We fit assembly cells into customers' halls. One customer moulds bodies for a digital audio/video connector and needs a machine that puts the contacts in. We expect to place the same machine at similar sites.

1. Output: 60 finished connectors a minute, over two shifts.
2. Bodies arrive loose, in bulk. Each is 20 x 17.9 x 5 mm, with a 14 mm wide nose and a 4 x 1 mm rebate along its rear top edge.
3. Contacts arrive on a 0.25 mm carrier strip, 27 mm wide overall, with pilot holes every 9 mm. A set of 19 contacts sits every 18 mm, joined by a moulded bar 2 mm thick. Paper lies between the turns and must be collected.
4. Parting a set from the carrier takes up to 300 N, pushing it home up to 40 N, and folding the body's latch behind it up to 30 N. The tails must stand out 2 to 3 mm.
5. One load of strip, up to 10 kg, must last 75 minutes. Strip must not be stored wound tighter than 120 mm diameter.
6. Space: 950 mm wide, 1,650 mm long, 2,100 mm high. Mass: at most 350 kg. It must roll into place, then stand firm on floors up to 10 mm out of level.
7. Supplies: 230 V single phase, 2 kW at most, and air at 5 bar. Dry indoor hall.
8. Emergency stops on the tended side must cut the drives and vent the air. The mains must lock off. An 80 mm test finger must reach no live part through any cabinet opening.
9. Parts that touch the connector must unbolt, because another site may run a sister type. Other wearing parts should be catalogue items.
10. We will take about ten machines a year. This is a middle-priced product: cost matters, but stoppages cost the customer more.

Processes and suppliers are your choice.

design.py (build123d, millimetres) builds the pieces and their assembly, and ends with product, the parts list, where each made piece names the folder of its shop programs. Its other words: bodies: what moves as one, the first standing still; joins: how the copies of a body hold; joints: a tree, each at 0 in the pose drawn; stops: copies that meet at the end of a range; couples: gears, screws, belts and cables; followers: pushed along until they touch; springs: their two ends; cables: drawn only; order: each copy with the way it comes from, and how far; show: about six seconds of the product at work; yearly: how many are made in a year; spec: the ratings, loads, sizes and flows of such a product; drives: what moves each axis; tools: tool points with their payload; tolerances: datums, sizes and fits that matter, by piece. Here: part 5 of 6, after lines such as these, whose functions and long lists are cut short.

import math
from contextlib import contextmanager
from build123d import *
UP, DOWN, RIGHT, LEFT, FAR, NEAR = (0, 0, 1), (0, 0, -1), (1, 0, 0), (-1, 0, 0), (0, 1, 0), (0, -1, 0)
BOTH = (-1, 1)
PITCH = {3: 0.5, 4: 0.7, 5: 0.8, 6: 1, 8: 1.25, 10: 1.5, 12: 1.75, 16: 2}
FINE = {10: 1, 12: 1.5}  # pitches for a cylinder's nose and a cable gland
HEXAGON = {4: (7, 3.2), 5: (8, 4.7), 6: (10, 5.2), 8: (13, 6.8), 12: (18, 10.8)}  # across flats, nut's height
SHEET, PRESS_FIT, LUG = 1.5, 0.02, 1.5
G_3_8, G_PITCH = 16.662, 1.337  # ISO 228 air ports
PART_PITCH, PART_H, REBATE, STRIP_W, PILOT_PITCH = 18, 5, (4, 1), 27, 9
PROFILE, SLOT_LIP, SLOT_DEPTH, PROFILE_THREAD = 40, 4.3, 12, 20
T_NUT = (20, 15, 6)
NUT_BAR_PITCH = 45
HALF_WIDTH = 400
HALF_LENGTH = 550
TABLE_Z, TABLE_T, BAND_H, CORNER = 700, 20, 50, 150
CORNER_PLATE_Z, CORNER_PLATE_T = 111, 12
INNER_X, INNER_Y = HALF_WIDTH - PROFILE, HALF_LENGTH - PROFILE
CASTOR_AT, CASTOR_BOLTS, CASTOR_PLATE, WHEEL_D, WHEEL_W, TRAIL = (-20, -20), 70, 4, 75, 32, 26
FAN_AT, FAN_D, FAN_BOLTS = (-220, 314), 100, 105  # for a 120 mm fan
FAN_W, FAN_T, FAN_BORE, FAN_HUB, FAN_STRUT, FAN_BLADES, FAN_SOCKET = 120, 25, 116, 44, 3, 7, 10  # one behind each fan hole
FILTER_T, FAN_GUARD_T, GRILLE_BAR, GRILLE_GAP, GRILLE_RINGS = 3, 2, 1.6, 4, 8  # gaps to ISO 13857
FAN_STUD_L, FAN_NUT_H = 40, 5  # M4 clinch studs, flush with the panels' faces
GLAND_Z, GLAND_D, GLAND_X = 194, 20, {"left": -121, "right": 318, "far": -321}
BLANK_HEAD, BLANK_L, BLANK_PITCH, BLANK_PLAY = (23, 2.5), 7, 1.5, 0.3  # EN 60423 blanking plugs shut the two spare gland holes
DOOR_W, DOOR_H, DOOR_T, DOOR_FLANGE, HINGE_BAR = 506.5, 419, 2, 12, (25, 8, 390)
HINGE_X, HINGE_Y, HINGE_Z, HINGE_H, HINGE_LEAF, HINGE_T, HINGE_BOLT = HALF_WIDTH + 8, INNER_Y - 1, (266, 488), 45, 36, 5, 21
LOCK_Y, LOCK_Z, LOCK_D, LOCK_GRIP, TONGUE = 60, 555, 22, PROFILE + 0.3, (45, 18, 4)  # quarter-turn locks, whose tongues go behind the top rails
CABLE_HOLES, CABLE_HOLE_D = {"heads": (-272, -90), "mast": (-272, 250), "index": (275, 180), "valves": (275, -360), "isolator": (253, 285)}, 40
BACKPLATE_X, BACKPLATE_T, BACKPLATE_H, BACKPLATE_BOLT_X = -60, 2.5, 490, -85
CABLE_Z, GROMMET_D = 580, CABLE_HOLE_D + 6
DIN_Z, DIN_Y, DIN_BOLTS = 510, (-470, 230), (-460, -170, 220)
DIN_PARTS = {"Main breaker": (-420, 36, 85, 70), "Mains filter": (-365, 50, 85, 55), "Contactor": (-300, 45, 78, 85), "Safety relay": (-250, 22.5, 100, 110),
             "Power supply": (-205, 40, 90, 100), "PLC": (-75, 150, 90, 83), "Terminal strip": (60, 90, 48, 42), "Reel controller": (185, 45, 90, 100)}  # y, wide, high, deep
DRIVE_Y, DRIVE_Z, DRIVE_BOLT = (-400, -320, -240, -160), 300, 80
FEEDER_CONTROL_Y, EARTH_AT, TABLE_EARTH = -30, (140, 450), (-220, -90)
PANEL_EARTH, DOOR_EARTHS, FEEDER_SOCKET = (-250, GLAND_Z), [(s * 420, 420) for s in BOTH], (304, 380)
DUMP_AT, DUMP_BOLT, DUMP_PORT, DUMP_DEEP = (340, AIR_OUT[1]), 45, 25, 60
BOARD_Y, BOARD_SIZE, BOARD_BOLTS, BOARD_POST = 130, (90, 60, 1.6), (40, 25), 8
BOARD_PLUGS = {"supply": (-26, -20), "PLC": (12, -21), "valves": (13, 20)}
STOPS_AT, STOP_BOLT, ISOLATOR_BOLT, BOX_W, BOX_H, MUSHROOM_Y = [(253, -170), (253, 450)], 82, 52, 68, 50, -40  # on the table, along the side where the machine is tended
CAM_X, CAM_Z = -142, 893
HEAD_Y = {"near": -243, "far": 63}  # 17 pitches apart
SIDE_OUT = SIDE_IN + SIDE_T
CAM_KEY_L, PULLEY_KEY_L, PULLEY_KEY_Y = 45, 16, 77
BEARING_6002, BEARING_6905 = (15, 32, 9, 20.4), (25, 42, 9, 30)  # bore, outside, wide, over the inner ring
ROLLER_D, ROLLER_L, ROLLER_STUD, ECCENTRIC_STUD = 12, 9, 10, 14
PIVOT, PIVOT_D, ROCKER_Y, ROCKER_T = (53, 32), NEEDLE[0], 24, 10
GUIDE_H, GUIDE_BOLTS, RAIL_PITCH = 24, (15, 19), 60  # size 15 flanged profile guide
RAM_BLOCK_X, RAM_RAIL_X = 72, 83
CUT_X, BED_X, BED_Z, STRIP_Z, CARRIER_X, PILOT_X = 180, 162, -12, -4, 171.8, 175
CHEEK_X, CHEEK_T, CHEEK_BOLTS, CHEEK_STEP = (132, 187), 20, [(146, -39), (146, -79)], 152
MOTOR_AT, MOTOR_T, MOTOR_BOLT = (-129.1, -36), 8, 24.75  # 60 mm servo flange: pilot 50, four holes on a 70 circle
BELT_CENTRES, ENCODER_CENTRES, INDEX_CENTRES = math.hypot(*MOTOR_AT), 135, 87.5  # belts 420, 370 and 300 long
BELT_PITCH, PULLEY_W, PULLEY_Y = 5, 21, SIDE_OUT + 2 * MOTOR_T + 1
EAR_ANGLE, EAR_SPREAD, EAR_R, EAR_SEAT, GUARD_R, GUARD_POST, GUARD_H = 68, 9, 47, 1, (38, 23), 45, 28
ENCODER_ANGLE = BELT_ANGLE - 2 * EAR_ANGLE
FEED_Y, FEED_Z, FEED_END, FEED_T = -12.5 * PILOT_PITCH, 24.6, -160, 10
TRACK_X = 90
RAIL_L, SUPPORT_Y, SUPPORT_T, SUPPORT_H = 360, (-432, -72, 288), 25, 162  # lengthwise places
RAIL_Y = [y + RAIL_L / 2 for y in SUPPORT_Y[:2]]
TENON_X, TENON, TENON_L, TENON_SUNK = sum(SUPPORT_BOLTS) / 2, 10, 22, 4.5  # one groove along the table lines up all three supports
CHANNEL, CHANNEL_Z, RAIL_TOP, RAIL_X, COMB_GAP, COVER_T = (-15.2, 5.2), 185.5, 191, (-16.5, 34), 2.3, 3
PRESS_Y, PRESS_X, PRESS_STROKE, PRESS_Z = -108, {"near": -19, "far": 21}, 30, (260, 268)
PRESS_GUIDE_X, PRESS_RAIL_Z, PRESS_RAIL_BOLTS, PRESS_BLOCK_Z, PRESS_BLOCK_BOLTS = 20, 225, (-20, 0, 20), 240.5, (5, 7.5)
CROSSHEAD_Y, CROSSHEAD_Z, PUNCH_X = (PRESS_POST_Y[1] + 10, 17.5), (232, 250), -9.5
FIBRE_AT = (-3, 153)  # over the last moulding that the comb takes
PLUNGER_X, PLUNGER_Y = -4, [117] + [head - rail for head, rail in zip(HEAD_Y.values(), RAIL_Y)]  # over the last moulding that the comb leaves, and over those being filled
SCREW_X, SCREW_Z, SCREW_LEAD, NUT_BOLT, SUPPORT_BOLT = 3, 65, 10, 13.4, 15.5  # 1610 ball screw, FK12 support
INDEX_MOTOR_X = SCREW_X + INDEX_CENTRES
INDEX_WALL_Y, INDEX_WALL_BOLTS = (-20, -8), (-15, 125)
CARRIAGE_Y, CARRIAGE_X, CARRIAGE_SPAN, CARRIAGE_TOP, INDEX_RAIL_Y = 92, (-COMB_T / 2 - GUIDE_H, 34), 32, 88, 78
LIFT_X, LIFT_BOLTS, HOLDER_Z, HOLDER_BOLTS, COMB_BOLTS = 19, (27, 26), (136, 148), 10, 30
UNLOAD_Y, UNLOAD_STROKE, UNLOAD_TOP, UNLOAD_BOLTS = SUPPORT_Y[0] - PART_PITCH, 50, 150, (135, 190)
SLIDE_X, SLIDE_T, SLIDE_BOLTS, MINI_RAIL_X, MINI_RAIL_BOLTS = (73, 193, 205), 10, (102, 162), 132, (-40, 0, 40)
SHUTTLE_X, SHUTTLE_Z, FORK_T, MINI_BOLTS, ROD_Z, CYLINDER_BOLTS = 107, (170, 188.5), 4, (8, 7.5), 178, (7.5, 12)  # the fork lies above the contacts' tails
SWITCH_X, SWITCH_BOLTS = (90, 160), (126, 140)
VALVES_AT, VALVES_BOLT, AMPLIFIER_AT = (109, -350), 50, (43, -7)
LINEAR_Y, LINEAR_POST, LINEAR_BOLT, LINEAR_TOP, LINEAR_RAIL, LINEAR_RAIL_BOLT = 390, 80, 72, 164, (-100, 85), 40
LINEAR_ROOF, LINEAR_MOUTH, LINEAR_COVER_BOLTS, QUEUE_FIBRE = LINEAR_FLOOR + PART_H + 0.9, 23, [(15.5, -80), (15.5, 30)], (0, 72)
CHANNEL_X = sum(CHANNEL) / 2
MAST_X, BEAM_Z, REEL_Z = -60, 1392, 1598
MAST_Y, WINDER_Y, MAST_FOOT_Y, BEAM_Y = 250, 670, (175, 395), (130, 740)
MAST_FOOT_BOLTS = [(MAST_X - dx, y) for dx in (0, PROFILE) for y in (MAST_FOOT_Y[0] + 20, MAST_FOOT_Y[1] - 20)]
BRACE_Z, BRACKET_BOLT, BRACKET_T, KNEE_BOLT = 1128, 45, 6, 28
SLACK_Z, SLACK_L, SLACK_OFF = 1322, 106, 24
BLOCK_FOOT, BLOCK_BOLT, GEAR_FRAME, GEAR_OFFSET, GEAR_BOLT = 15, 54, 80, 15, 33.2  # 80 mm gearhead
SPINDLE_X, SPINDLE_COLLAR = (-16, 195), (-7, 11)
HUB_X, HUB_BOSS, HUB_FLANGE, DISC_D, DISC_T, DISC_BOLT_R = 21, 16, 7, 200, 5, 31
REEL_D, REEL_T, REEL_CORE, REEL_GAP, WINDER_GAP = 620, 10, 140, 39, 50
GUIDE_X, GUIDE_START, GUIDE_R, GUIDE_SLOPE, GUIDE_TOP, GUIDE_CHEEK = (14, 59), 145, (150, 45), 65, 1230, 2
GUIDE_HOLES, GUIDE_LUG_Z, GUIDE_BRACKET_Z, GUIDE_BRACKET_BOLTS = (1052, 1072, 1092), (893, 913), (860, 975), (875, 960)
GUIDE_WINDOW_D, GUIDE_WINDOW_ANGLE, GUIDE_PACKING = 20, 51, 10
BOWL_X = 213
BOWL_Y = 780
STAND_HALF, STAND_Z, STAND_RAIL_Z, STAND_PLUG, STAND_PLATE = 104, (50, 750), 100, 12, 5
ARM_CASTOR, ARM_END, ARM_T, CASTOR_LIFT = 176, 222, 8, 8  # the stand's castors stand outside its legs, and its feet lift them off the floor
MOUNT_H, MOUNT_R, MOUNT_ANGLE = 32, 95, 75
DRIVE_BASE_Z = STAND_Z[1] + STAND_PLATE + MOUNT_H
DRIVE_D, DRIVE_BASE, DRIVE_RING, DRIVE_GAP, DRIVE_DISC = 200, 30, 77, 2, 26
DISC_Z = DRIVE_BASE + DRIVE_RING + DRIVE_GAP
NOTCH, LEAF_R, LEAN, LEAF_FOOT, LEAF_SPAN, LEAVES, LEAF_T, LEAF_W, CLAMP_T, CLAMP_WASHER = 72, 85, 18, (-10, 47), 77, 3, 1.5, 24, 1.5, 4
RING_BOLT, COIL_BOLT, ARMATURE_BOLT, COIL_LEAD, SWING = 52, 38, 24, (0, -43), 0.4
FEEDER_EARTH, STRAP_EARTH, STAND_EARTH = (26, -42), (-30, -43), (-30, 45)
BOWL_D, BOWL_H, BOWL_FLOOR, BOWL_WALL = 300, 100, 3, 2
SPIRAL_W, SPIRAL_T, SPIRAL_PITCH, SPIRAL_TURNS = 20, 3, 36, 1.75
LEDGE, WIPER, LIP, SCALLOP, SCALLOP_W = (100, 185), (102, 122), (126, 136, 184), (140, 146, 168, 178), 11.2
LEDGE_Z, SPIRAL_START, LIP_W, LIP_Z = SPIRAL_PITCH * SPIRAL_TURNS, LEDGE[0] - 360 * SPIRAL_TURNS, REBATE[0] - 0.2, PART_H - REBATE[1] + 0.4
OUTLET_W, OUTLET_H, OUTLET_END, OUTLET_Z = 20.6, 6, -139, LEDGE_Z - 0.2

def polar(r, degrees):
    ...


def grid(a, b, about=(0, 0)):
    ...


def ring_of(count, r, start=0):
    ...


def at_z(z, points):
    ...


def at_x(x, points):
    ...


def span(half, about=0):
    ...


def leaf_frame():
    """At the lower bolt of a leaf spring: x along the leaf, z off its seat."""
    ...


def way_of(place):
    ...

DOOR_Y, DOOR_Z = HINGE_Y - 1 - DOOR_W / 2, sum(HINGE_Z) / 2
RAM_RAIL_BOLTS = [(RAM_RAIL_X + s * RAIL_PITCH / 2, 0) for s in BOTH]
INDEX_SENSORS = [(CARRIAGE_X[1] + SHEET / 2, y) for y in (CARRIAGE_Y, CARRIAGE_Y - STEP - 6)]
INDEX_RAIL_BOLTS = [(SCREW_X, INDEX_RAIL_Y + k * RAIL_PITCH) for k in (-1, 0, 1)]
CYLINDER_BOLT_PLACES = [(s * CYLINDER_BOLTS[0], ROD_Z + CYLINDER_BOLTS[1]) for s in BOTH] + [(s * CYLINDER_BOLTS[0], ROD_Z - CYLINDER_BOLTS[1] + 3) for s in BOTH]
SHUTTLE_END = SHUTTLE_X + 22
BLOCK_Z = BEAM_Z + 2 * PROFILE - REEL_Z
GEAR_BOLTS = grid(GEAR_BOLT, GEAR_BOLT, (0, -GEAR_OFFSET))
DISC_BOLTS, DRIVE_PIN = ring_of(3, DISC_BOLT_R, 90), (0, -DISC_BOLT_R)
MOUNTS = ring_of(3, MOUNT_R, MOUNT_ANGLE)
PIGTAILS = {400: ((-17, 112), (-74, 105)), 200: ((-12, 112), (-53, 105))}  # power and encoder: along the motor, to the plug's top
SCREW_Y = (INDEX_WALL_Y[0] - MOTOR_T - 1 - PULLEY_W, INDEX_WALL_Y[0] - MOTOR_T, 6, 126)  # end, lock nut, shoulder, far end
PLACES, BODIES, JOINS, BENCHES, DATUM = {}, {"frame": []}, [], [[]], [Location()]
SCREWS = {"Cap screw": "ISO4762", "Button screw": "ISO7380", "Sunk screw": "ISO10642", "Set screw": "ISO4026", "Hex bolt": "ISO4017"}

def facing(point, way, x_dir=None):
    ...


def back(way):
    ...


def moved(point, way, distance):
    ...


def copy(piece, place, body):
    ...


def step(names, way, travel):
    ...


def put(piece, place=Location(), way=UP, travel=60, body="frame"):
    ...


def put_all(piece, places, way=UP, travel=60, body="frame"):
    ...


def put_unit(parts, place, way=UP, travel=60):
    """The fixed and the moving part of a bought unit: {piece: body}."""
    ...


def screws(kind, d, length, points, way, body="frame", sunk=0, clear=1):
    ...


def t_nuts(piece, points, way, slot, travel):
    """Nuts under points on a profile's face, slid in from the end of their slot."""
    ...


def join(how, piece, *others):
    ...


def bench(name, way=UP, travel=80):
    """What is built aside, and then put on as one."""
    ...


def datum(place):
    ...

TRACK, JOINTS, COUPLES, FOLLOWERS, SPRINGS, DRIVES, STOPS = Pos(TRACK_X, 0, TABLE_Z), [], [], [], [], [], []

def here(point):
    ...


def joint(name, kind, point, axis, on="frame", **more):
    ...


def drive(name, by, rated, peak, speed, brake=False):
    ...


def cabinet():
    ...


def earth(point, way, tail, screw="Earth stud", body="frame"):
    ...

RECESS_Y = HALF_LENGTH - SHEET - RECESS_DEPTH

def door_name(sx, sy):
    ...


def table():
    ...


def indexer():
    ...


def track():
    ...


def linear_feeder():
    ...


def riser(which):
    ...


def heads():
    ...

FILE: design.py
def spindle_unit(name, y, motor_name, *rating):
    hub_out = HUB_X + HUB_BOSS + HUB_FLANGE
    with datum(Pos(MAST_X, y, REEL_Z)):
        axis = facing((0, 0, 0), RIGHT, FAR)
        with bench(name, UP, 30):
            housing = put("Spindle block")
            with bench("spindle", RIGHT, 45):
                spindle = put("Spindle", axis, body=name)
                for x, way, travel in ((SPINDLE_X[0], LEFT, 15), (SPINDLE_COLLAR[1], RIGHT, 190)):
                    outer, inner = put_unit({"Spindle bearing outer ring": "frame", "Spindle bearing inner ring": name}, axis * Pos(0, 0, x), way, travel)
                    join("press", outer, housing)
                    join("press", inner, spindle)
            motor = put_unit({motor_name: "frame", f"{motor_name} shaft": name}, Pos(-PROFILE / 2, 0, 0), LEFT, 40)
            screws("Cap", 5, 45, at_x(PROFILE / 2, GEAR_BOLTS), RIGHT, sunk=5.5)
            put("Set screw M5x10", facing((sum(SPINDLE_COLLAR) / 2, 14, 0), FAR), FAR, 40, name)
        screws("Cap", 8, 25, [(0, s * BLOCK_BOLT, BLOCK_Z + BLOCK_FOOT) for s in BOTH], UP)
        reel_hub(name, facing((hub_out, 0, 0), LEFT, NEAR), True, name == "reel")
        if name == "reel":
            with bench("reel", RIGHT, 160), datum(axis * Pos(0, 0, hub_out + DISC_T)):
                parts = [put(piece, Pos(0, 0, z), RIGHT, 15, name) for piece, z in (("Reel flange", 0), ("Reel core", REEL_T), ("Reel ring", REEL_T + REEL_GAP - DISC_T), ("Reel flange", REEL_T + REEL_GAP))]
                for a, b in zip(parts, parts[1:]):
                    join("glue", a, b)
        reel_hub(name, axis * Pos(0, 0, hub_out + DISC_T + (2 * REEL_T + REEL_GAP if name == "reel" else WINDER_GAP + DISC_T)), name != "reel", False)
        joint(name, "hinge", (0, 0, 0), LEFT)
        drive(name, motor, *rating)


def reel_hub(body, place, disc, pin):
    toward = back(way_of(place))
    with bench("hub", RIGHT, 185):
        hub = put("Reel hub", place, body=body)
        if disc:
            put("Reel disc", place, toward, 10, body)
            put_all("Sunk screw M5x12", [place * facing((x, y, -DISC_T), DOWN) for x, y in DISC_BOLTS], toward, 15, body)
        if pin:
            join("press", hub, put("Dowel 6x20", place * Pos(*DRIVE_PIN, HUB_FLANGE - 20), toward, 25, body))
    put("Set screw M6x10", place * facing((0, BEARING_6905[0] / 2 + 10, HUB_FLANGE + HUB_BOSS / 2), FAR), UP, 15, body)


def mast():
    foot, near, far = TABLE_Z + PROFILE, MAST_Y - PROFILE / 2, MAST_Y + PROFILE / 2
    rise, under = (0, *polar(1, 45)), (0, *polar(1, -45))
    low, high = (MAST_X, far, BRACE_Z - PROFILE / math.sqrt(2)), (MAST_X, far + BEAM_Z - BRACE_Z + PROFILE / math.sqrt(2), BEAM_Z)
    slack = (MAST_X + PROFILE / 2, far + SLACK_Z - BRACE_Z, SLACK_Z)
    with bench("mast", UP, 40):
        put("Mast foot", facing((MAST_X - PROFILE / 2, MAST_FOOT_Y[0], TABLE_Z + PROFILE / 2), FAR, RIGHT))
        t_nuts("T-nut M8", [(MAST_X, far + BRACKET_BOLT, foot)], UP, FAR, 100)
        put("Mast", Pos(MAST_X, MAST_Y, foot), UP, 20)
        screws("Cap", 8, 45, [(MAST_X, MAST_Y, TABLE_Z)], DOWN, sunk=SLOT_DEPTH)
    screws("Cap", 8, 45, at_z(foot, MAST_FOOT_BOLTS), UP, sunk=SLOT_DEPTH)
    t_nuts("T-nut M8", [(MAST_X, far, foot + BRACKET_BOLT), moved(low, DOWN, KNEE_BOLT)], FAR, UP, 630)
    t_nuts("T-nut M8", [(MAST_X, near, BEAM_Z - BRACKET_BOLT)], NEAR, UP, 70)
    t_nuts("T-nut M8", [(MAST_X + PROFILE / 2, MAST_Y, z) for z in GUIDE_BRACKET_BOLTS], RIGHT, UP, 540)
    with bench("beam", UP, 20):
        put("Beam", facing((MAST_X, BEAM_Y[0], BEAM_Z + PROFILE), FAR, UP))
        t_nuts("T-nut M8", [(MAST_X, near - BRACKET_BOLT, BEAM_Z), moved(high, FAR, KNEE_BOLT)], DOWN, NEAR, 480)
        t_nuts("T-nut M8", [(MAST_X, y + s * BLOCK_BOLT, BEAM_Z + 2 * PROFILE) for y in (MAST_Y, WINDER_Y) for s in BOTH], UP, FAR, 570)
    screws("Cap", 8, 45, [(MAST_X, MAST_Y, BEAM_Z + 2 * PROFILE)], UP, sunk=PROFILE + SLOT_DEPTH)
    for corner, s in (((MAST_X, far, foot), 1), ((MAST_X, near, BEAM_Z), -1)):
        along, up = (0, s, 0), (0, 0, s)
        put("Corner bracket", facing(corner, up, RIGHT), (0, *polar(s, 45)), 20)
        screws("Cap", 8, 16, [moved(moved(corner, along, BRACKET_BOLT), up, BRACKET_T)], up)
        screws("Cap", 8, 16, [moved(moved(corner, up, BRACKET_BOLT), along, BRACKET_T)], along)
    with bench("brace", under, 40):
        put("Brace", facing(moved((MAST_X, far, BRACE_Z), rise, -PROFILE / 2), rise, under))
        t_nuts("T-nut M8", [moved(low, rise, KNEE_BOLT), moved(high, rise, -KNEE_BOLT)], under, rise, 410)
        t_nuts("T-nut M6", [slack], RIGHT, rise, 140)
    for corner, x_dir, along, out, across in ((low, RIGHT, DOWN, FAR, rise), (high, LEFT, FAR, DOWN, back(rise))):
        put("Knee bracket", facing(corner, back(along), x_dir), under, 20)
        screws("Cap", 8, 16, [moved(moved(corner, along, KNEE_BOLT), out, BRACKET_T)], out)
        screws("Cap", 8, 16, [moved(moved(corner, across, KNEE_BOLT), under, BRACKET_T)], under)
    inner, outer = (facing(moved(slack, RIGHT, x), RIGHT, FAR) for x in (0, SLACK_L - 8))
    put("Rod insulator", inner, RIGHT, 20)
    screws("Sunk", 6, 20, [moved(slack, RIGHT, 10)], RIGHT)
    put("Slack rod", facing(moved(moved(slack, FAR, SLACK_OFF), RIGHT, 2), RIGHT), RIGHT, 20)
    put("Rod insulator", outer, RIGHT, 20)
    put_all("Set screw M4x6", [place * facing((SLACK_OFF + 10, 0, 5), RIGHT) for place in (inner, outer)], FAR, 15)
    put("Guide bracket", Pos(MAST_X + PROFILE / 2, MAST_Y, GUIDE_BRACKET_Z[0]), FAR, 60)
    screws("Cap", 8, 45, [(GUIDE_X[0] - GUIDE_PACKING, MAST_Y, z) for z in GUIDE_BRACKET_BOLTS], RIGHT, sunk=9)


def strip_path():
    put("Guide packing", Pos(GUIDE_X[0] - GUIDE_PACKING, MAST_Y, GUIDE_BRACKET_Z[0]), RIGHT, 20)
    with bench("strip guide", UP, 40), datum(Pos(0, GUIDE_START, CAM_Z + STRIP_Z)):
        floor = put("Guide floor", Pos(sum(GUIDE_X) / 2, 0))
        join("weld", floor, put("Inner guide cheek", Pos(GUIDE_X[0], 0), LEFT, 20), put("Outer guide cheek", Pos(GUIDE_X[1] - GUIDE_CHEEK, 0), RIGHT, 20))
    screws("Button", 5, 20, [(GUIDE_X[0] + GUIDE_CHEEK, MAST_Y, z) for z in GUIDE_LUG_Z], RIGHT)
    spindle_unit("paper winder", WINDER_Y, "Torque motor", 0.25, 0.8, 1400)  # set to 0.08 N m, it stalls against the paper, with 6.4 N on the bare spindle and 0.8 N on a full roll
    spindle_unit("reel", MAST_Y, "Gear motor", 2.4, 3.5, 280, True)  # its brake holds the reel against the winder


def stand():
    corners, legs = [(-STAND_HALF, -STAND_HALF), (STAND_HALF, -STAND_HALF), (STAND_HALF, STAND_HALF), (-STAND_HALF, STAND_HALF)], []
    top = put("Stand top", Pos(0, 0, STAND_Z[1]))
    for x, y in corners:
        legs.append(put("Stand leg", Pos(x, y, STAND_Z[0] + STAND_PLUG), DOWN, 20))
        join("weld", legs[-1], top, put("Stand plug", Pos(x, y, STAND_Z[0]), DOWN, 20))
    for k in range(4):
        out = (*polar(1, 90 * k - 90), 0)
        for rail in put_all("Stand rail", [facing(moved((0, 0, z), out, STAND_HALF), (*polar(1, 90 * k), 0), UP) for z in (STAND_RAIL_Z, STAND_Z[1] - PROFILE / 2)], out, 50):
            join("weld", rail, legs[k], legs[(k + 1) % 4])
    for k in range(4):
        turn, (x, y) = Rot(0, 0, 90 * k), (c * ARM_CASTOR / STAND_HALF for c in corners[k])
        join("weld", put("Castor arm", turn * Pos(0, 0, CORNER_PLATE_Z + CASTOR_LIFT), DOWN, 20), legs[k])
        put_unit({"Castor fork": "frame", "Castor wheel": "frame"}, Pos(x, y, CASTOR_LIFT) * turn, DOWN, 20)
        screws("Button", 6, 12, at_z(CORNER_PLATE_Z + CASTOR_LIFT - CASTOR_PLATE, grid(CASTOR_BOLTS / 2, CASTOR_BOLTS / 2, (x, y))), DOWN)
    put("Stand grommet", Pos(*COIL_LEAD, STAND_Z[1]), UP, 10)
    for x, y in corners:
        with bench("foot", DOWN, 40):
            put("Stand foot", Pos(x, y))
            put("Nut M12", Pos(x, y, STAND_Z[0] - HEXAGON[12][1]), UP, 50)
    earth((*STAND_EARTH, STAND_Z[1] + STAND_PLATE), UP, NEAR)


def bowl_feeder():
    body, rim = "bowl", DISC_Z + DRIVE_DISC
    put_all("Rubber mount", [Pos(x, y) for x, y in MOUNTS], UP, 20)
    with bench("feeder base", UP, 20):
        put("Feeder base")
        put("Cable gland", facing((*COIL_LEAD, 0), DOWN), DOWN, 15)
        earth((*STRAP_EARTH, 0), DOWN, FAR)
        earth((*FEEDER_EARTH, DRIVE_BASE), UP, LEFT)
    screws("Sunk", 8, 40, at_z(DRIVE_BASE, MOUNTS), UP)
    put("Feeder ring", travel=20)
    screws("Sunk", 8, 90, at_z(DRIVE_BASE + DRIVE_RING, grid(RING_BOLT, RING_BOLT)), UP)
    magnet = step([copy("Feeder coil", Pos(0, 0, DRIVE_BASE), "frame"), copy("Armature", Pos(0, 0, DISC_Z), body)], UP, 90)
    screws("Cap", 6, 16, [(s * COIL_BOLT, 0, DRIVE_BASE + 6) for s in BOTH], UP)
    put("Feeder disc", body=body)
    screws("Sunk", 6, 35, [(s * ARMATURE_BOLT, 0, rim) for s in BOTH], UP, body)
    for k in range(4):
        seat, ends = Rot(0, 0, 90 * k) * leaf_frame(), {"frame": 0, body: LEAF_SPAN}
        for z in [n * (CLAMP_T + LEAF_T) for n in range(LEAVES)]:
            step([copy("Spring spacer", seat * Pos(x, 0, z), on) for on, x in ends.items()], way_of(seat), 20)
            leaf = put("Leaf spring", seat * Pos(0, 0, z + CLAMP_T), way_of(seat), 20)
            low, high = ([on, here((seat * Pos(x, 0, z + CLAMP_T + LEAF_T / 2)).position)] for on, x in ends.items())
            SPRINGS.append({"copy": leaf, "from": low, "to": high})
        for piece, z in (("Clamp washer", 0), ("Hex bolt M8x25", CLAMP_WASHER)):
            step([copy(piece, seat * Pos(x, 0, LEAVES * (CLAMP_T + LEAF_T) + z), on) for on, x in ends.items()], way_of(seat), 27)
    with bench("bowl", UP, 20), datum(Pos(0, 0, rim + BOWL_FLOOR)):
        floor = put("Bowl floor", Pos(0, 0, -BOWL_FLOOR), body=body)
        spiral = put("Bowl spiral", Pos(0, 0, -SPIRAL_T / 2) * Rot(0, 0, SPIRAL_START), UP, 20, body)
        wall = put("Bowl wall", Pos(0, 0, -BOWL_FLOOR), UP, 110, body)
        gates = [put(piece, Pos(0, 0, LEDGE_Z + z), UP, 45, body) for piece, z in (("Bowl ledge", -SPIRAL_T), ("Bowl wiper", PART_H + 0.6), ("Bowl lip", LIP_Z))]
        join("weld", wall, floor, spiral, *gates, put("Bowl outlet", Pos(0, 0, OUTLET_Z - SPIRAL_T), (*polar(1, LEDGE[1] + 90), 0), 100, body))
    put("Bowl cone", Pos(0, 0, rim + BOWL_FLOOR), UP, 90, body)
    screws("Cap", 10, 40, [(0, 0, rim + BOWL_FLOOR + 18)], UP, body)
    joint(body, "hinge", (0, 0, rim), UP, range=[-SWING, SWING])  # on its leaning springs it also rises and falls by 0.2
    drive(body, magnet, 12, 25, 125)


cabinet()
table()
for side, head_y in HEAD_Y.items():
    with datum(Pos(CAM_X, head_y, CAM_Z)):
        riser(side)
mast()
with datum(TRACK):
    indexer()
heads()
strip_path()
with datum(TRACK):
    track()
    linear_feeder()
with bench("bowl feeder", FAR, 100), datum(Pos(BOWL_X, BOWL_Y)):
    stand()
    with datum(Pos(0, 0, DRIVE_BASE_Z)):
        bowl_feeder()
put("Feeder plug", facing((FEEDER_SOCKET[0], RECESS_Y + SHEET, FEEDER_SOCKET[1]), FAR), FAR, 100)


def copies(piece, shape):
    return [Part(shape.wrapped.Moved(place.wrapped)) for place in PLACES[piece]]


ALU, PROFILE_ALU, STEEL, SHEET_STEEL, STAINLESS = "aluminium 6061-T6", "aluminium 6063-T6", "mild steel S235", "steel DC01", "stainless steel 304"
TEAL, WHITE, LIGHT, DARK, FRAME_GREY = "#1b566e paint", "#dcdcdc paint", "#8e8e8e paint", "#707070 paint", "#7b7b8a paint"
MADE = {  # (material, finish): pieces
    (PROFILE_ALU, FRAME_GREY): "Post, End rail, Side rail, Mullion",
    (PROFILE_ALU, WHITE): "Mast foot, Mast, Beam, Brace",
    (STEEL, WHITE): "Corner plate, Foot sleeve, Stand leg, Stand rail, Stand plug, Stand top, Castor arm",
    (STEEL, TEAL): "Hinge bar",
    ("aluminium 7075-T6", "aluminium"): "Comb",
    ("galvanised steel DX51D", "zinc steel"): "Floor sheet, Roof sheet, Backplate",
    (SHEET_STEEL, TEAL): "Fan panel, Slot panel, Far panel, Air recess, Left-hand door, Right-hand door",
    (SHEET_STEEL, "#8e1a60 paint"): "Product tray",
    (SHEET_STEEL, LIGHT): "Guard face, Guard back, Encoder plate, Guard band, Index flag",
    ("FR4", "green"): "Valve board",
    (ALU, "#7d8c2e paint"): "Band block, Far riser end",
    (ALU, "#48658f paint"): "Table",
    (ALU, "#1f9494 paint"): "Near riser end, Linear rail",
    (ALU, DARK): "Riser foot, Riser web, Riser top, Cross plate, Slide plate, Motor prop, Nose block, Motor plate, Feed plate, Feeder post, Slide base, Carriage, Comb upright, Comb holder, Feeder disc",
    (ALU, LIGHT): "Head base, Back plate, Head lid, Near side plate, Far side plate, Nose cheek, Motor bracket",
    (ALU, WHITE): "Spindle block, Guide bracket, Guide packing",
    (ALU, "aluminium"): "Reel hub, Reel disc, Bowl cone",
    (ALU, "#53351a paint"): "Track support",
    (ALU, "#8e1a30 paint"): "Unloader support, Press post",
    (ALU, "#c4687c paint"): "Near press plate, Far press plate",
    (ALU, "#58a858 paint"): "Index base, Feed hub, Sprocket cap",
    (ALU, "#b040b0 paint"): "Index wall",
    ("steel C45", "blackened steel"): "Head floor, Camshaft, Shaft spacer, Rocker, Ram, Upper lever, Lower lever, Spring spacer, Tension lug",
    ("steel C45", "steel"): "Spindle, Strip cover, Strip bridge, Feed bed, Press crosshead",
    ("steel C45", "#b8964a paint"): "Inner rail",
    ("steel C45", "#4f9c94 paint"): "Outer rail, Exit block",
    (STEEL, "#b01c24 paint"): "Track cover, Shuttle fork",
    (STEEL, DARK): "Feeder base, Feeder ring, Jack plate, Shuttle block",
    (STEEL, "blackened steel"): "Height packing",
    ("case-hardening steel 16MnCr5", "steel"): "Insertion cam, Upper jaw cam, Lower jaw cam",
    ("tool steel O1", "steel"): "Upper jaw, Lower jaw, Cutter, Staking punch",
    ("spring steel", "blackened steel"): "Jaw spring, Ram spring, Leaf spring, Feed sprocket",
    ("phenolic laminate", "#a88a40 plastic"): "Rod insulator",
    ("ABS", "#55556a plastic"): "Reel flange, Reel core, Reel ring",
    (STAINLESS, "stainless steel"): "Scrap chute, Product chute, Chute lug, Linear cover, Gravity chute, Chute cover, Chute cheek, Chute stand, Slack rod, "
                                    "Guide floor, Inner guide cheek, Outer guide cheek, Bowl wall, Bowl outlet, Bowl wiper, Bowl lip",
    (STAINLESS, LIGHT): "Bowl floor, Bowl spiral, Bowl ledge",
}


def thread(male, d, start, way, length, pitch=None):
    return {"male": male, "d": d, "pitch": pitch or PITCH[d], "from": list(start), "to": list(moved(start, way, length))}


def taps(d, points, way, length):
    return [thread(False, d, p, way, length) for p in points]


def bought(name, material, finish, grams, threads=()):
    return {"bought": name, "material": material, "finish": finish, "grams": grams, **({"threads": list(threads)} if threads else {})}


def unit(name, *parts):
    return {piece: bought(name, *facts) for piece, *facts in parts}


def pulley(teeth, bore, grams, threads=()):
    return bought(f"timing pulley 5M {teeth} teeth, bore {bore}", "aluminium", DARK, grams, threads)


def grub_thread(d, bore, z, length):
    return taps(d, [(bore / 2, 0, z)], RIGHT, length)


BLACK, GUIDE_15, CONTROL = "black plastic", "linear guide size 15, profile rail and flanged block", ("plastic", "#c8c8c0 plastic")
BOUGHT = {
    **{piece: {"bought": f"{SCREWS[piece.rpartition(' ')[0]]} {piece.rpartition(' ')[2]}", "finish": "blackened steel"} for piece in PLACES if piece.rpartition(" ")[0] in SCREWS},
    **{f"Nut M{d}": {"bought": f"ISO4032 M{d}"} for d in (4, 5, 6, 12)},
    **{f"T-nut M{d}": bought(f"T-slot nut, slot 8, M{d}", "steel", "zinc steel", 12, taps(d, [(0, 0, 0)], DOWN, T_NUT[2])) for d in (6, 8)},
    "T-nut bar M8": bought("double T-slot nut, slot 8, M8", "steel", "zinc steel", 40, taps(8, [(0, 0, 0), (NUT_BAR_PITCH, 0, 0)], DOWN, T_NUT[2])),
    **{f"Dowel 6x{length}": {"bought": f"ISO2338 6x{length}"} for length in (20, 45)},
    "Thin nut M6": {"bought": "ISO4035 M6"},
    "Wave washer M10": {"bought": "DIN137 M10"},
    "E-clip 8": {"bought": "DIN6799 8"},
    "Clinch stud": {"bought": "STUD M5x12"},
    "Cam key": bought(f"parallel key DIN 6885 5x5x{CAM_KEY_L}", "steel", "steel", 9),
    "Slot tenon": bought(f"ground slot tenon {TENON} x {TENON} x {TENON_L}, for M4", "steel", "steel", 14),
    "Pulley key": bought(f"parallel key DIN 6885 5x5x{PULLEY_KEY_L}", "steel", "steel", 3),
    "Shaft end screw, thread lock": {"bought": "ISO7380 M5x12", "finish": "blackened steel"},
    "Earth stud": {"bought": "ISO7380 M5x12"},
    "Earth lug with lock washer": bought("ring lug M5 with toothed lock washer", "copper", "tin", 1.5),
    "Stand grommet": bought("grommet 20 for 5 plate", "rubber", "black rubber", 2),
    "Shaft end washer": bought("shaft end washer 20 x 5.5 x 2.5", "steel", "steel", 6),
    "Rocker pivot": bought("hardened dowel pin ISO 8734 10x100", "steel", "steel", 61),
    "Jaw pivot": bought("hardened hinge pin 10x75 with two ring grooves", "steel", "steel", 45),
    "Needle bearing": bought("drawn-cup needle bearing HK1010, 10 x 14 x 10, greased", "steel", "steel", 4.1),
    "Thrust washer": bought("sintered bronze thrust washer 10 x 18 x 1", "bronze", "bronze", 1.3),
    "Bearing wave spring": bought("bearing preload wave spring 31.5 x 26, 60 N at 1", "steel", "steel", 1),
    "Eccentric cam roller": bought("eccentric cam follower, needle roller 12, stud M6, offset 0.25", "steel", "steel", 11, [thread(True, 6, (0, 0, 1 - ROCKER_T), DOWN, ECCENTRIC_STUD + 1 - ROCKER_T)]),
    "Cam roller": bought("cam follower, needle roller 12, stud M6, thread lock", "steel", "steel", 10, [thread(True, 6, (0, 0, 0), DOWN, ROLLER_STUD)]),
    "Camshaft bearing outer ring": {"bought": "BEARING 6002"},
    "Camshaft bearing inner ring": {"bought": "BEARING 6002"},
    **unit("ball bearing 6905-ZZ, 25 x 42 x 9", ("Spindle bearing outer ring", "steel", "steel", 28), ("Spindle bearing inner ring", "steel", "steel", 14)),
    "Roof grommet": bought("grommet 46", "rubber", "black rubber", 4),
    "Backplate grommet": bought("grommet 46 for 2.5 sheet", "rubber", "black rubber", 4),
    "Recess grommet": bought("grommet 26", "rubber", "black rubber", 2),
    "Mains inlet": bought("mains inlet, keyed round plug 20, 2 poles and earth, 250 V 16 A", "zinc", "zinc steel", 24, [thread(True, GLAND_D, (0, 0, 0), DOWN, 20, 1)]),
    "Inlet nut": bought("lock nut M20x1", "brass", "zinc steel", 6, [thread(False, GLAND_D, (0, 0, 0), UP, 4, 1)]),
    "Feeder socket": bought("keyed round panel socket 20, 2 poles and earth, 250 V 10 A", "plastic", BLACK, 14, [thread(True, GLAND_D, (0, 0, z), DOWN, length, 1) for z, length in ((0, 20), (9, 7))]),
    "Feeder plug": bought("keyed round plug 20 with coupling nut and cord grip, 250 V 10 A", "plastic", BLACK, 18, [thread(False, GLAND_D, (0, 0, 3), UP, 6, 1)]),
    "Cable gland": bought("cable gland M12x1.5 for 3 to 6.5 cable", "brass", "zinc steel", 14, [thread(True, 12, (0, 0, 0), DOWN, 8, FINE[12])]),

    "Left blanking plug": bought("blanking plug M20x1.5, polyamide V0, painted", "plastic", TEAL, 3, [thread(True, GLAND_D, (0, 0, 0), DOWN, BLANK_L, BLANK_PITCH)]),
    "Right blanking plug": bought("blanking plug M20x1.5, polyamide V0, light grey", "plastic", "#d4d4d4 plastic", 3, [thread(True, GLAND_D, (0, 0, 0), DOWN, BLANK_L, BLANK_PITCH)]),
    "Blanking plug nut": bought("lock nut M20x1.5", "brass", "zinc steel", 6, [thread(False, GLAND_D, (0, 0, 0), UP, 4, BLANK_PITCH)]),
    **unit("axial fan 120 x 120 x 25, 24 V 4 W, 150 m3/h, aluminium frame, keyed two-pole plug", ("Cabinet fan", "aluminium", "aluminium", 200), ("Fan impeller", "plastic", BLACK, 60)),
    "Fan filter": bought("finger guard 120 with stainless dust mesh", "aluminium", "aluminium", 45),
    "Fan guard": bought("finger guard 120", "steel", "zinc steel", 90),
    "Fan stud": {"bought": f"STUD M4x{FAN_STUD_L}"},
    "Fan nut": {"bought": "ISO10511 M4"},
    **unit("quarter-turn lock for a square key, 40 grip, with its own friction brake", ("Lock housing", "zinc", "#505050 paint", 65, [thread(True, LOCK_D, (0, 0, 0), DOWN, 34, 1.5)]),
           ("Lock spindle", "zinc", "#505050 paint", 35, taps(6, [(0, 0, 0.2 - LOCK_GRIP - TONGUE[2])], UP, 9))),
    "Lock nut": bought("lock nut M22x1.5", "steel", "zinc steel", 7, [thread(False, LOCK_D, (0, 0, 0), UP, 4, 1.5)]),
    "Lock tongue": bought("tongue 45 for a quarter-turn lock", "steel", "zinc steel", 28),
    "Clamp washer": bought("thick washer DIN 7349 M8", "steel", "blackened steel", 9),
    "Levelling foot": bought("levelling foot 60, M16", "steel", "zinc steel", 380, [thread(True, 16, (0, 0, 25), UP, 70)]),
    "Stand foot": bought("levelling foot 70, M12", "steel", "zinc steel", 220, [thread(True, 12, (0, 0, 20), UP, 60)]),
    **unit("swivel castor 75, 120 kg", ("Castor fork", "steel", "zinc steel", 650), ("Castor wheel", "polyurethane", "#d4d4d4 plastic", 180)),
    **unit("hinge for 40 profile", ("Hinge frame leaf", "zinc", "#505050 paint", 85), ("Hinge door leaf", "zinc", "#505050 paint", 65)),
    "Door catch": bought("magnetic door catch", "plastic", BLACK, 30),
    "Air set": bought("filter-regulator and lubricator with gauge, G3/8, 1 MPa", "aluminium", LIGHT, 980, [thread(False, G_3_8, (s * 61.5, 0, 0), (-s, 0, 0), 10, G_PITCH) for s in BOTH]),
    "Slide valve": bought("hand slide valve 3/2, G3/8", "aluminium", "#1450a0 paint", 120, [thread(True, G_3_8, (0, 0, 0), LEFT, 8, G_PITCH), thread(False, G_3_8, (54, 0, 0), LEFT, 10, G_PITCH)]),
    "Air elbow": bought("push-in elbow G3/8 for 10 mm tube", "plastic", "#a04858 plastic", 35, [thread(True, G_3_8, (0, 0, 0), LEFT, 8, G_PITCH)]),
    "DIN rail": bought("DIN rail 35 x 7.5, 700 long", "steel", "zinc steel", 245),
    "Main breaker": bought("circuit breaker, 2 poles, 230 V 16 A", *CONTROL, 240),
    "Mains filter": bought("mains filter 250 V 16 A", "steel", "zinc steel", 400),
    "Contactor": bought("contactor 230 V 18 A, coil 24 V", *CONTROL, 490),
    "Safety relay": bought("two-channel safety relay 24 V", "plastic", "#e0c020 plastic", 190),
    "Power supply": bought("power supply 230 V to 24 V 5 A, 120 W", "aluminium", "aluminium", 600),
    "PLC": bought("PLC 24 V, 24 inputs, 16 outputs, 4 pulse axes", "plastic", "#303038 plastic", 650),
    "Terminal strip": bought("terminal strip 500 V 24 A, with earth terminals, four 2 A fuse terminals", *CONTROL, 220),
    "Reel controller": bought("two-channel motor controller 230 V 1 A, for speed and for torque, with brake output", *CONTROL, 320),
    "Dump valve": bought("3/2 solenoid dump valve with soft start, G3/8, 24 V 2.5 W, exhausts when off", "aluminium", DARK, 480),
    "Head servo drive": bought("servo drive 230 V 400 W, 2.4 A, 7.2 A peak", "plastic", "#303038 plastic", 1000),
    "Small servo drive": bought("servo drive 230 V 200 W, 1.5 A, 4.5 A peak", "plastic", "#303038 plastic", 800),
    "Feeder controller": bought("two-channel variable-frequency feeder controller 230 V 3 A", "aluminium", LIGHT, 900),
    "Board standoff": bought("male-female standoff M3x8", "brass", "brass", 1.4, [thread(True, 3, (0, 0, 0), DOWN, 5), thread(False, 3, (0, 0, BOARD_POST), DOWN, 6)]),
    "Guard post": bought("male-female standoff M5x45", "steel", "zinc steel", 19, [thread(True, 5, (0, 0, 0), DOWN, 9), thread(False, 5, (0, 0, GUARD_POST), DOWN, 10)]),
    **unit("enclosed mains isolator, 2 poles, 250 V 25 A, with padlockable handle", ("Isolator", "plastic", "#e0c020 plastic", 220), ("Isolator handle", "plastic", "#c0281e plastic", 18)),
    **unit("control station 24 V: emergency stop with two break contacts, start and reset buttons", ("Stop box", "plastic", "#e0c020 plastic", 260), ("Emergency stop button", "plastic", "#c0281e plastic", 30)),
    **unit("AC servo motor 400 W 230 V, 1.27 N m, 3000 rpm, 23-bit encoder, 60 flange", ("Servo 400 W", "aluminium", DARK, 1130), ("Servo shaft 400 W", "steel", "steel", 70)),
    **unit("AC servo motor 200 W 230 V, 0.64 N m, 3000 rpm, 23-bit encoder, 60 flange", ("Servo 200 W", "aluminium", DARK, 775), ("Servo shaft 200 W", "steel", "steel", 45)),
    **unit("rotary encoder 24 V, 1000 pulses with index", ("Encoder", "aluminium", LIGHT, 90, taps(3, at_z(0, ring_of(3, 15)), UP, 7)), ("Encoder shaft", "steel", "steel", 10)),
    **unit("speed-controlled gear motor 25 W 230 V, 30 to 1, 3 to 47 rpm, 80 frame, with spring-applied brake, 2.4 N m at the output", ("Gear motor", "aluminium", WHITE, 2500, taps(5, at_x(0, GEAR_BOLTS), LEFT, 14)), ("Gear motor shaft", "steel", "steel", 35)),
    **unit("torque gear motor 10 W 230 V, 5 to 1, for continuous stall, 80 frame", ("Torque motor", "aluminium", WHITE, 2000, taps(5, at_x(0, GEAR_BOLTS), LEFT, 14)), ("Torque motor shaft", "steel", "steel", 35)),
    "Camshaft pulley": pulley(40, 15, 160),
    "Motor pulley": pulley(20, 14, 32, grub_thread(4, 14, PULLEY_W / 2, 7)),
    "Encoder drive pulley": pulley(20, 15, 30),
    "Encoder pulley": pulley(20, 6, 30, grub_thread(3, 6, 17.5, 4.5)),
    "Index motor pulley": pulley(25, 11, 60, grub_thread(4, 11, PULLEY_W / 2, 12)),
    "Screw pulley": pulley(25, 10, 60, grub_thread(4, 10, PULLEY_W / 2, 12)),
    "Head belt": bought("toothed belt 420-5M-15", "rubber", "black rubber", 25),
    "Encoder belt": bought("toothed belt 370-5M-10", "rubber", "black rubber", 15),
    "Index belt": bought("toothed belt 300-5M-15", "rubber", "black rubber", 18),
    **unit(GUIDE_15, ("Ram rail", "steel", "steel", 145, taps(5, [(x - RAM_RAIL_X, 0, 0) for x, _ in RAM_RAIL_BOLTS], UP, 10)),
           ("Index rail", "steel", "steel", 230, taps(5, [(y - INDEX_RAIL_Y, 0, 0) for _, y in INDEX_RAIL_BOLTS], UP, 10)),
           ("Comb rail", "steel", "steel", 104, taps(5, [(x, 0, 0) for x in span(RAIL_PITCH / 2)], UP, 10)),
           ("Guide block", "steel", "steel", 170, taps(5, at_z(GUIDE_H, grid(*GUIDE_BOLTS)), DOWN, 11))),
    **unit("miniature linear guide size 9, profile rail and block", ("Miniature rail", "steel", "steel", 38), ("Miniature block", "steel", "steel", 26, taps(3, at_z(10, grid(*MINI_BOLTS)), DOWN, 3))),
    **unit("miniature linear guide size 9, profile rail and short block", ("Press rail", "steel", "steel", 23), ("Press block", "steel", "steel", 16, taps(3, at_z(10, grid(*PRESS_BLOCK_BOLTS)), DOWN, 3))),
    "Ball plunger": bought("spring ball plunger M4x9, stroke 0.8, 4 to 10 N", "steel", "blackened steel", 0.6, [thread(True, 4, (0, 0, 0), UP, 9)]),
    **unit("ball screw 1610, lead 10", ("Ball screw", "steel", "steel", 230, [thread(True, 12, (0, SCREW_Y[1], 0), FAR, 8, 1)]), ("Ball nut", "steel", "steel", 210)),
    **unit("fixed-end support FK12, paired angular ball bearings and lock nut", ("Screw support", "steel", "blackened steel", 210), ("Support sleeve", "steel", "steel", 50, [thread(False, 12, (0, SCREW_Y[1], 0), FAR, 8, 1)])),
    **unit("guided air cylinder, bore 12, stroke 10, 5 bar, with reed switch", ("Lift cylinder", "aluminium", "aluminium", 160), ("Lift table", "steel", "steel", 80, taps(4, [(0, s * HOLDER_BOLTS, HOLDER_Z[0] - CARRIAGE_TOP) for s in BOTH], DOWN, 9))),
    **unit("non-rotating air cylinder, bore 10, stroke 30, 5 bar, with reed switch", ("Press cylinder", "aluminium", "#303030 paint", 35, [thread(True, 10, (0, 0, 0), DOWN, 8, FINE[10])]), ("Press rod", "steel", "steel", 10, [thread(True, 4, (0, 0, CROSSHEAD_Z[1] - PRESS_Z[1] - 8), UP, 13)])),
    **unit("air cylinder, bore 16, stroke 50, 5 bar", ("Unloader cylinder", "aluminium", DARK, 200, taps(4, [(0, y, z - ROD_Z) for y, z in CYLINDER_BOLT_PLACES], RIGHT, 10)), ("Unloader rod", "steel", "steel", 30, [thread(True, 5, (SHUTTLE_END - SLIDE_X[2] - 8, 0, 0), RIGHT, 15)])),
    "Slot sensor": bought("slotted photo sensor 24 V, home and limit switch", "plastic", BLACK, 4),
    "Proximity switch": bought("flat inductive proximity switch 24 V, range 2.5 mm", "plastic", "#9a9a9a plastic", 8),
    "Fibre head": bought("fibre-optic sensor head M4", "steel", "steel", 1.8, [thread(True, 4, (0, 0, 0), DOWN, COVER_T)]),
    "Fibre amplifier": bought("three-channel fibre amplifier 24 V on its bracket", "plastic", "#808080 plastic", 70),
    "Valve manifold": bought("manifold of four 5/2 solenoid valves, 24 V 2.5 W each, with exhaust throttles and silencers", "aluminium", DARK, 620),
    "Linear vibrator": bought("linear feeder drive 230 V 20 W", "steel", DARK, 2200, taps(5, [(0, s * LINEAR_RAIL_BOLT, LINEAR_TOP - LINEAR_POST) for s in BOTH], DOWN, 11)),
    "Corner bracket": bought("corner bracket 80 x 80 for 40 profile", "aluminium", WHITE, 140),
    "Knee bracket": bought("135 degree bracket for 40 profile", "aluminium", WHITE, 42),
    "Rubber mount": bought("rubber mount 26 x 32, M8 stud and M8 socket", "rubber", "#808080 rubber", 30, [thread(True, 8, (0, 0, -MOUNT_H), DOWN, STAND_PLATE), thread(False, 8, (0, 0, 0), DOWN, 12)]),
    **unit("vibrator electromagnet 230 V 120 W, with armature", ("Feeder coil", "steel", "#303030 paint", 1400), ("Armature", "steel", "steel", 210, taps(6, [(s * ARMATURE_BOLT, 0, 0) for s in BOTH], DOWN, 12))),
}


def folder(piece):
    return "riser_end" if piece.endswith("riser end") else piece.lower().replace(" ", "_").replace("-", "_")


PIECES = {piece: {"folder": folder(piece), "material": material, "finish": finish} for (material, finish), names in MADE.items() for piece in names.split(", ")}
PIECES["Press crosshead"]["threads"] = taps(4, [(x, 0, CROSSHEAD_Z[1]) for x in PRESS_X.values()], DOWN, 10)
PIECES["Shuttle block"]["threads"] = taps(5, [(SHUTTLE_END, 0, ROD_Z)], LEFT, 10)

# ---------------------------------------------------------------- Cables and air tubes
# 230 V, 2 kVA: mains inlet > isolator 25 A > main breaker 16 A > filter > power supply, and > contactor 18 A > terminal strip.
#   From the strip: two 400 W drives (2.4 A, 7.2 A peak) > head servos, with power and encoder cable each; two 200 W drives (1.5 A, 4.5 A peak) > strip feed
#   and index servos, likewise; the feeder controller (3 A) > linear vibrator, and > socket, plug and gland > bowl coil; the reel controller, fused at 2 A >
#   the reel's gear motor, set to 5 rpm, and the winder's torque motor, set to 0.08 N m (0.3 A each).
#   Earth: inlet > far panel; terminal strip > table, and > backplate > the four doors; the bowl lead's third core > feeder base > stand.
# 24 V, 5 A: power supply > safety relay, PLC (0.6 A), valve board (0.5 A) and dump valve (0.1 A). The two stop buttons, two contacts each and in series > safety relay >
#   contactor coil, which cuts all drives, and > dump valve, which vents the manifold. The valve board drops out half a second later, when no air is left to move a cylinder.
#   Power supply > the two cabinet fans (0.17 A each), by a red and a black lead of 0.5 mm2 to each; they run while the isolator is on.
#   No axis hangs on a motor, so only the reel has a brake, against the winder's pull; the reel controller releases it while the reel turns. The index drive's torque is limited to 60 N at the comb, so that a jam stops it.
#   PLC outputs: pulse trains to the four drives, feeder controller, reel controller, valve board > four solenoids.
#   PLC inputs: start and reset, two camshaft encoders, two slot sensors, two proximity switches, three reed switches, fibre amplifier (three fibres), slack rod.
#   The bowl stops while the queue covers the fibre at the linear rail's mouth. The reel turns while the strip is off the slack rod; the winder pulls all the time.
#   The comb's first tooth enters the unloader's fork, so the PLC lets the unloader move only when the lift's reed switch says down. It sends the fork back 0.2 s after the outer switch has made.
# Air, 5 bar: slide valve > filter-regulator > lubricator > dump valve > manifold > unloader, both presses and comb lift. Each valve's exhaust throttles are set to 300 mm/s.

CABLES, POWER, PLUS, SIGNAL, EARTH, AIR = [], "black rubber", "red rubber", "#606060 rubber", "#80b020 rubber", "#3070b0 plastic"


def cable(d, finish, *corners):
    """Straight runs from corner to corner, bent at 3.4 diameters; a corner may end with the name of the body that carries it."""
    points, through = [Vector(c[:3]) for c in corners], []
    for k, (corner, p) in enumerate(zip(corners, points)):
        ways = [(b - a).normalized() for a, b in zip(points[max(k - 1, 0):k + 1], points[max(k, 1):k + 2])]
        lead = 3.4 * d * math.tan(math.radians(ways[0].get_angle(ways[-1])) / 2)
        for way, s in zip(ways if lead > 0.1 else ways[:1], BOTH):
            through.append([corner[3] if len(corner) > 3 else "frame", [round(v, 2) for v in p + way * s * lead], [round(v, 4) for v in way]])
    CABLES.append({"d": d, "finish": finish, "through": through})


def terminal(device, dy=0, row=1):
    y, _, high, deep = DIN_PARTS[device]
    return BACKPLATE_X + deep - 15, y + dy, DIN_Z + row * 3 * high / 8


def socket(unit, z, dy=0):
    """On the front of a servo drive (0 to 3), or of the feeder controller (4)."""
    return BACKPLATE_X + (138 if unit < 4 else 78), (*DRIVE_Y, FEEDER_CONTROL_Y)[unit] + dy, DRIVE_Z + z


def on_board(plug):
    return BACKPLATE_X + BOARD_POST + BOARD_SIZE[2] + 10, BOARD_Y + BOARD_PLUGS[plug][0], DRIVE_Z + BOARD_PLUGS[plug][1]


def in_cabinet(d, start, x, end):
    """Out to the plane x, along it and down, and back into a terminal."""
    square = [(x, end[1], start[2])] * (min(abs(end[1] - start[1]), abs(end[2] - start[2])) > 7 * d)
    return [(x, *start[1:3]), *square, (x, *end[1:]), end]


def wire(d, finish, start, x, end):
    cable(d, finish, start, *in_cabinet(d, start, x, end))


def lane(opening, a, b, z):
    return CABLE_HOLES[opening][0] + a, CABLE_HOLES[opening][1] + b, z


def lead(d, finish, run, opening, a, b, x, end):
    """From the machine, down through the table at (a, b) from the middle of an opening, to a terminal."""
    below = lane(opening, a, b, CABLE_Z + (a if CABLE_HOLES[opening][0] < 0 else -a))
    cable(d, finish, *run, lane(opening, a, b, run[-1][2]), below, *in_cabinet(d, below, x, end))


def cabinet_wiring():
    inlet_x, mast_y = GLAND_X["far"], CABLE_HOLES["mast"][1]
    z = CABLE_Z - 10
    cable(8, POWER, (inlet_x, HALF_LENGTH - 20, GLAND_Z), (inlet_x, mast_y, GLAND_Z), (inlet_x, mast_y, z), (0, mast_y, z), lane("isolator", -6, 0, z), lane("isolator", -6, 0, TABLE_Z))
    cable(8, POWER, lane("isolator", 6, 0, TABLE_Z), lane("isolator", 6, 0, z), *in_cabinet(8, lane("isolator", 6, 0, z), 330, terminal("Main breaker")))
    inside = HALF_LENGTH - SHEET - LUG - 1
    cable(2.5, EARTH, (inlet_x + 7, HALF_LENGTH - 20, GLAND_Z), (inlet_x + 7, inside - 32, GLAND_Z), (inlet_x + 32, inside - 32, GLAND_Z), (inlet_x + 32, inside, GLAND_Z), (PANEL_EARTH[0] - 15, inside, GLAND_Z))
    for sx in BOTH:
        for sy, (y, z) in zip(BOTH, DOOR_EARTHS):
            plate, bar = BACKPLATE_X - BACKPLATE_T / 2 + sx * (BACKPLATE_T / 2 + LUG + 1), (sx * (HALF_WIDTH - DOOR_T - HINGE_BAR[1] - LUG - 1), sy * (HINGE_Y - HINGE_BOLT))
            cable(2.5, EARTH, (plate, y, z + 15), (plate, y, z + 35), (sx * 340, y, z + 35), (sx * 340, y, 200), (sx * 370, bar[1], 200), (*bar, 330, door_name(sx, sy)), (*bar, DOOR_Z - 15, door_name(sx, sy)))
    wire(4, POWER, terminal("Terminal strip", 40), 50, terminal("Reel controller", -16))
    wire(3, SIGNAL, terminal("PLC", 58, -1), 60, terminal("Reel controller", -10, -1))
    wire(3, SIGNAL, terminal("Safety relay", 7, -1), 90, (BACKPLATE_X + DUMP_DEEP + 10, DUMP_AT[0], DUMP_AT[1] + 20))
    wire(6, POWER, terminal("Main breaker", 0, -1), 40, terminal("Mains filter", -8, -1))
    wire(6, POWER, terminal("Mains filter", -10), 45, terminal("Contactor"))
    wire(4, POWER, terminal("Mains filter", 12, -1), 62, terminal("Power supply", -10, -1))
    wire(6, POWER, terminal("Contactor", 0, -1), 72, terminal("Terminal strip", -38, -1))
    wire(3, SIGNAL, terminal("Safety relay", -6), 55, terminal("Contactor", 15))
    wire(3, SIGNAL, terminal("Power supply", -10), 55, terminal("Safety relay", 6))
    wire(3, SIGNAL, terminal("Power supply", 10), 45, terminal("PLC", -68))
    wire(3, SIGNAL, terminal("PLC", 68), 30, terminal("Terminal strip", -38))
    wire(3, SIGNAL, terminal("Safety relay", 0, -1), 84, on_board("supply"))
    wire(5, SIGNAL, terminal("PLC", 68, -1), 50, on_board("PLC"))
    wire(2.5, EARTH, terminal("Terminal strip", 40, -1), -15, (BACKPLATE_X + 1.5, EARTH_AT[0], EARTH_AT[1] + 15))
    for k in range(5):
        start, end, x = terminal("Terminal strip", 9 * k - 26, -1), socket(k, -45), 136 - 8 * k
        cable(6, POWER, start, (x, *start[1:]), (x, start[1], end[2] - 50), (x, end[1], end[2] - 50), (x, *end[1:]), end)
        wire(4, SIGNAL, terminal("PLC", 26 * k - 66, -1), 96 + 5 * k, socket(k, 44, -4))


def fan_wiring():
    """Each fan's plus and minus lead are tied together along the backplate's back, and pass its grommet to the power supply."""
    for sy, opening, x in zip(BOTH, ("heads", "mast"), (40, 79)):
        for off, finish in zip(BOTH, (PLUS, POWER)):
            plug = (FAN_AT[0] + FAN_W / 2 + FAN_SOCKET, sy * (HALF_LENGTH - SHEET - FILTER_T - FAN_T / 2) + off)
            turn = (plug[0] + 25 + off, sy * (INNER_Y - 25) + off)
            grommet = (BACKPLATE_X - 12 + off, CABLE_HOLES[opening][1] - sy * 7 + off, CABLE_Z - 15 + off)
            run = at_z(FAN_AT[1] + off, [plug, (turn[0], plug[1]), turn, (grommet[0], turn[1]), grommet[:2]])
            cable(1.6, finish, *run, grommet, *in_cabinet(1.6, grommet, x + off, terminal("Power supply", sy * 3 + off)))


def head_wiring():
    x, z, (power, signal) = CAM_X + MOTOR_AT[0], CAM_Z + MOTOR_AT[1], PIGTAILS[400]
    for k, (s, y) in enumerate(zip(BOTH, HEAD_Y.values())):
        flange, offset = y + s * (SIDE_OUT + MOTOR_T), x - CABLE_HOLES["heads"][0]
        lead(6, POWER, [(x, flange + s * (power[0] - 6), z + power[1] - 3)], "heads", offset, s * 4.5, 157 + 8 * k, socket(k, 28, 4))
        lead(6, SIGNAL, [(x, flange + s * (signal[0] - 6), z + signal[1] - 7)], "heads", offset, s * 13.5, 149 + 24 * k, socket(k, -5, 4))
        dx, dz = polar(ENCODER_CENTRES, ENCODER_ANGLE)
        side = y - s * 122
        lead(4, SIGNAL, [(CAM_X + dx, side, CAM_Z + dz - 19), (CAM_X + dx, side, 778), (lane("heads", 9, 0, 0)[0], side, 778)], "heads", 9, 9 * k, 62 + 8 * k, terminal("PLC", 36 + 20 * k))
    for k, ((along, top), finish) in enumerate(zip(PIGTAILS[200], (POWER, SIGNAL))):
        x, z, y, low, a = CAM_X + CHEEK_STEP + along, CAM_Z + FEED_Z + top - 4, HEAD_Y["near"] + 92 + 14 * k, 730 + 15 * k, 18 * k - 9
        lead(6, finish, [(x, HEAD_Y["near"] + FEED_Y + 6, z), (x, y, z), (x, y, low), (lane("heads", a, 0, 0)[0], y, low)], "heads", a, -9, 181 + 8 * k, socket(2, 28 - 33 * k, 4))
    lead(2.5, EARTH, [(TABLE_EARTH[0] - 15, TABLE_EARTH[1], TABLE_Z + 2.5)], "heads", 13, 0, 88, terminal("Terminal strip", -20))


def mast_wiring():
    """The gear motors' leads lie in the mast's left slot."""
    side, under, foot = MAST_X - PROFILE / 2, REEL_Z - GEAR_OFFSET - GEAR_FRAME / 2, TABLE_Z + PROFILE + 10
    lead(5, POWER, [(side - 4, MAST_Y, under), (side - 4, MAST_Y, 1390), (side + 9, MAST_Y, 1350), (side + 9, MAST_Y, foot)], "mast", 8, 0, 60, terminal("Reel controller", 14))
    lead(5, POWER, [(side - 4, WINDER_Y, under), (side - 4, WINDER_Y, BEAM_Z + 20), (side - 4, MAST_Y + 12, BEAM_Z + 20), (side - 10, MAST_Y, 1350), (side + 3, MAST_Y, 1300), (side + 3, MAST_Y, foot + 10)],
         "mast", 1, 0, 68, terminal("Reel controller"))
    y, right = MAST_Y + PROFILE / 2 + 5, side + PROFILE + 2
    rod = y - 5 + SLACK_Z - BRACE_Z + SLACK_OFF
    lead(2.5, SIGNAL, [(right + 11, rod, SLACK_Z - 4), (right + 11, rod, SLACK_Z - 20), (right, rod - 30, SLACK_Z - 54), (right, y, BRACE_Z + 5), (right, y, 900), (side - 10, y, 900), (side - 10, y, foot), (lane("mast", 8, 0, 0)[0], y, foot)],
         "mast", 8, 8, 42, terminal("PLC", 62))


def track_wiring():
    for k, ((along, top), finish) in enumerate(zip(PIGTAILS[200], (POWER, SIGNAL))):
        x = TRACK_X + INDEX_MOTOR_X + top - 3 - 3 * k
        lead(6, finish, [(x, INDEX_WALL_Y[0] - along + 6, TABLE_Z + SCREW_Z)], "index", x - CABLE_HOLES["index"][0], 0, 197 + 8 * k, socket(3, 28 - 33 * k, 4))
    for k, (x, y) in enumerate(INDEX_SENSORS):
        a = 5 * k - 14
        lead(3, SIGNAL, [(TRACK_X + x + 6.5, y, TABLE_Z + 22), (lane("index", a, 0, 0)[0], y, TABLE_Z + 22)], "index", a, -7, 213 + 4 * k, terminal("PLC", 28 - 8 * k))
    x, y = TRACK_X + CHANNEL_X + 22, CABLE_HOLES["index"][1] + 12
    lead(5, POWER, [(x, LINEAR_Y, 820), (x + 55, LINEAR_Y, 820), (x + 55, LINEAR_Y, 725), (x + 55, y, 725)], "index", -7, 12, 222, socket(4, 28, 4))
    (x, y), z = STOPS_AT[0], TABLE_Z + 35
    lead(5, SIGNAL, [(lane("valves", -2, 0, 0)[0], y - STOP_BOLT + 10, z)], "valves", -2, 15, 237, terminal("Safety relay", -3))
    x, y = STOPS_AT[1]
    lead(5, SIGNAL, [(x - BOX_W / 2, y, z), (x - BOX_W / 2 - 25, y, z), (x - BOX_W / 2 - 25, CABLE_HOLES["index"][1] + 13, z)], "index", 2, 13, 260, terminal("Safety relay", 3))
    x, y, (side, z) = BOWL_X + COIL_LEAD[0], BOWL_Y + COIL_LEAD[1], FEEDER_SOCKET
    cable(5, POWER, (x, y + 11, DRIVE_BASE_Z + 70), (x, y, DRIVE_BASE_Z + 50), (x, y, z), (x, 590, z), (side, 590, z), (side, RECESS_Y + SHEET + 45, z))
    cable(5, POWER, (side, RECESS_Y + SHEET - 20, z), (side, 400, z), (side, 400, DRIVE_Z - 5), (side, FEEDER_CONTROL_Y, DRIVE_Z - 5), socket(4, -5))
    z = DRIVE_BASE_Z + DRIVE_BASE
    cable(2, EARTH, (x + 3.3, y + 1, DRIVE_BASE_Z + 8), (x + 3.3, y + 1, z + LUG + 1), (BOWL_X + FEEDER_EARTH[0] - 13, y + 1, z + LUG + 1))
    x, high, low = BOWL_X + STRAP_EARTH[0], DRIVE_BASE_Z - LUG - 1, DRIVE_BASE_Z - MOUNT_H + LUG + 1
    cable(2.5, EARTH, (x, BOWL_Y + STRAP_EARTH[1] + 15, high), (x, BOWL_Y - 10, high), (x, BOWL_Y + 10, low), (x, BOWL_Y + STAND_EARTH[1] - 15, low))
    y, z = UNLOAD_Y - SUPPORT_T / 2 - 3, TABLE_Z + 118
    for k, (x, round_x) in enumerate(zip(SWITCH_X, (0, 297))):
        x, a = TRACK_X + x, 18 * k - 9
        lead(3, SIGNAL, [(x, y, z), (x, y, z - 22), *[(round_x, y, z - 22)] * k, (round_x or x, -410, z - 22), *[(lane("valves", a, 0, 0)[0], -410, z - 22)] * (1 - k)], "valves", a, -11, 228 + 4 * k, terminal("PLC", 8 * k - 60))
    x, y = TRACK_X + AMPLIFIER_AT[0], SUPPORT_Y[1] + AMPLIFIER_AT[1] + 13
    for s, rail in zip(BOTH, RAIL_Y):
        head, z = (TRACK_X + FIBRE_AT[0], rail + FIBRE_AT[1]), TABLE_Z + RAIL_TOP + COVER_T + 14
        cable(2.2, POWER, (*head, z), (*head, z + 20), (x - 8, head[1], z + 20), (x - 8, y + s * 6, z + 20))
    head, z = (TRACK_X + CHANNEL_X + QUEUE_FIBRE[0], LINEAR_Y + QUEUE_FIBRE[1]), TABLE_Z + LINEAR_ROOF + COVER_T + 14
    cable(2.2, POWER, (*head, z), (*head, z + 28), (x - 8, head[1], z + 28), (x - 8, y + 6, z + 28))
    lead(4, SIGNAL, [(x + 8, y, 875), (x + 35, y, 875), (x + 35, CABLE_HOLES["index"][1] + 10, 875)], "index", 10, 10, 266, terminal("PLC", -44))
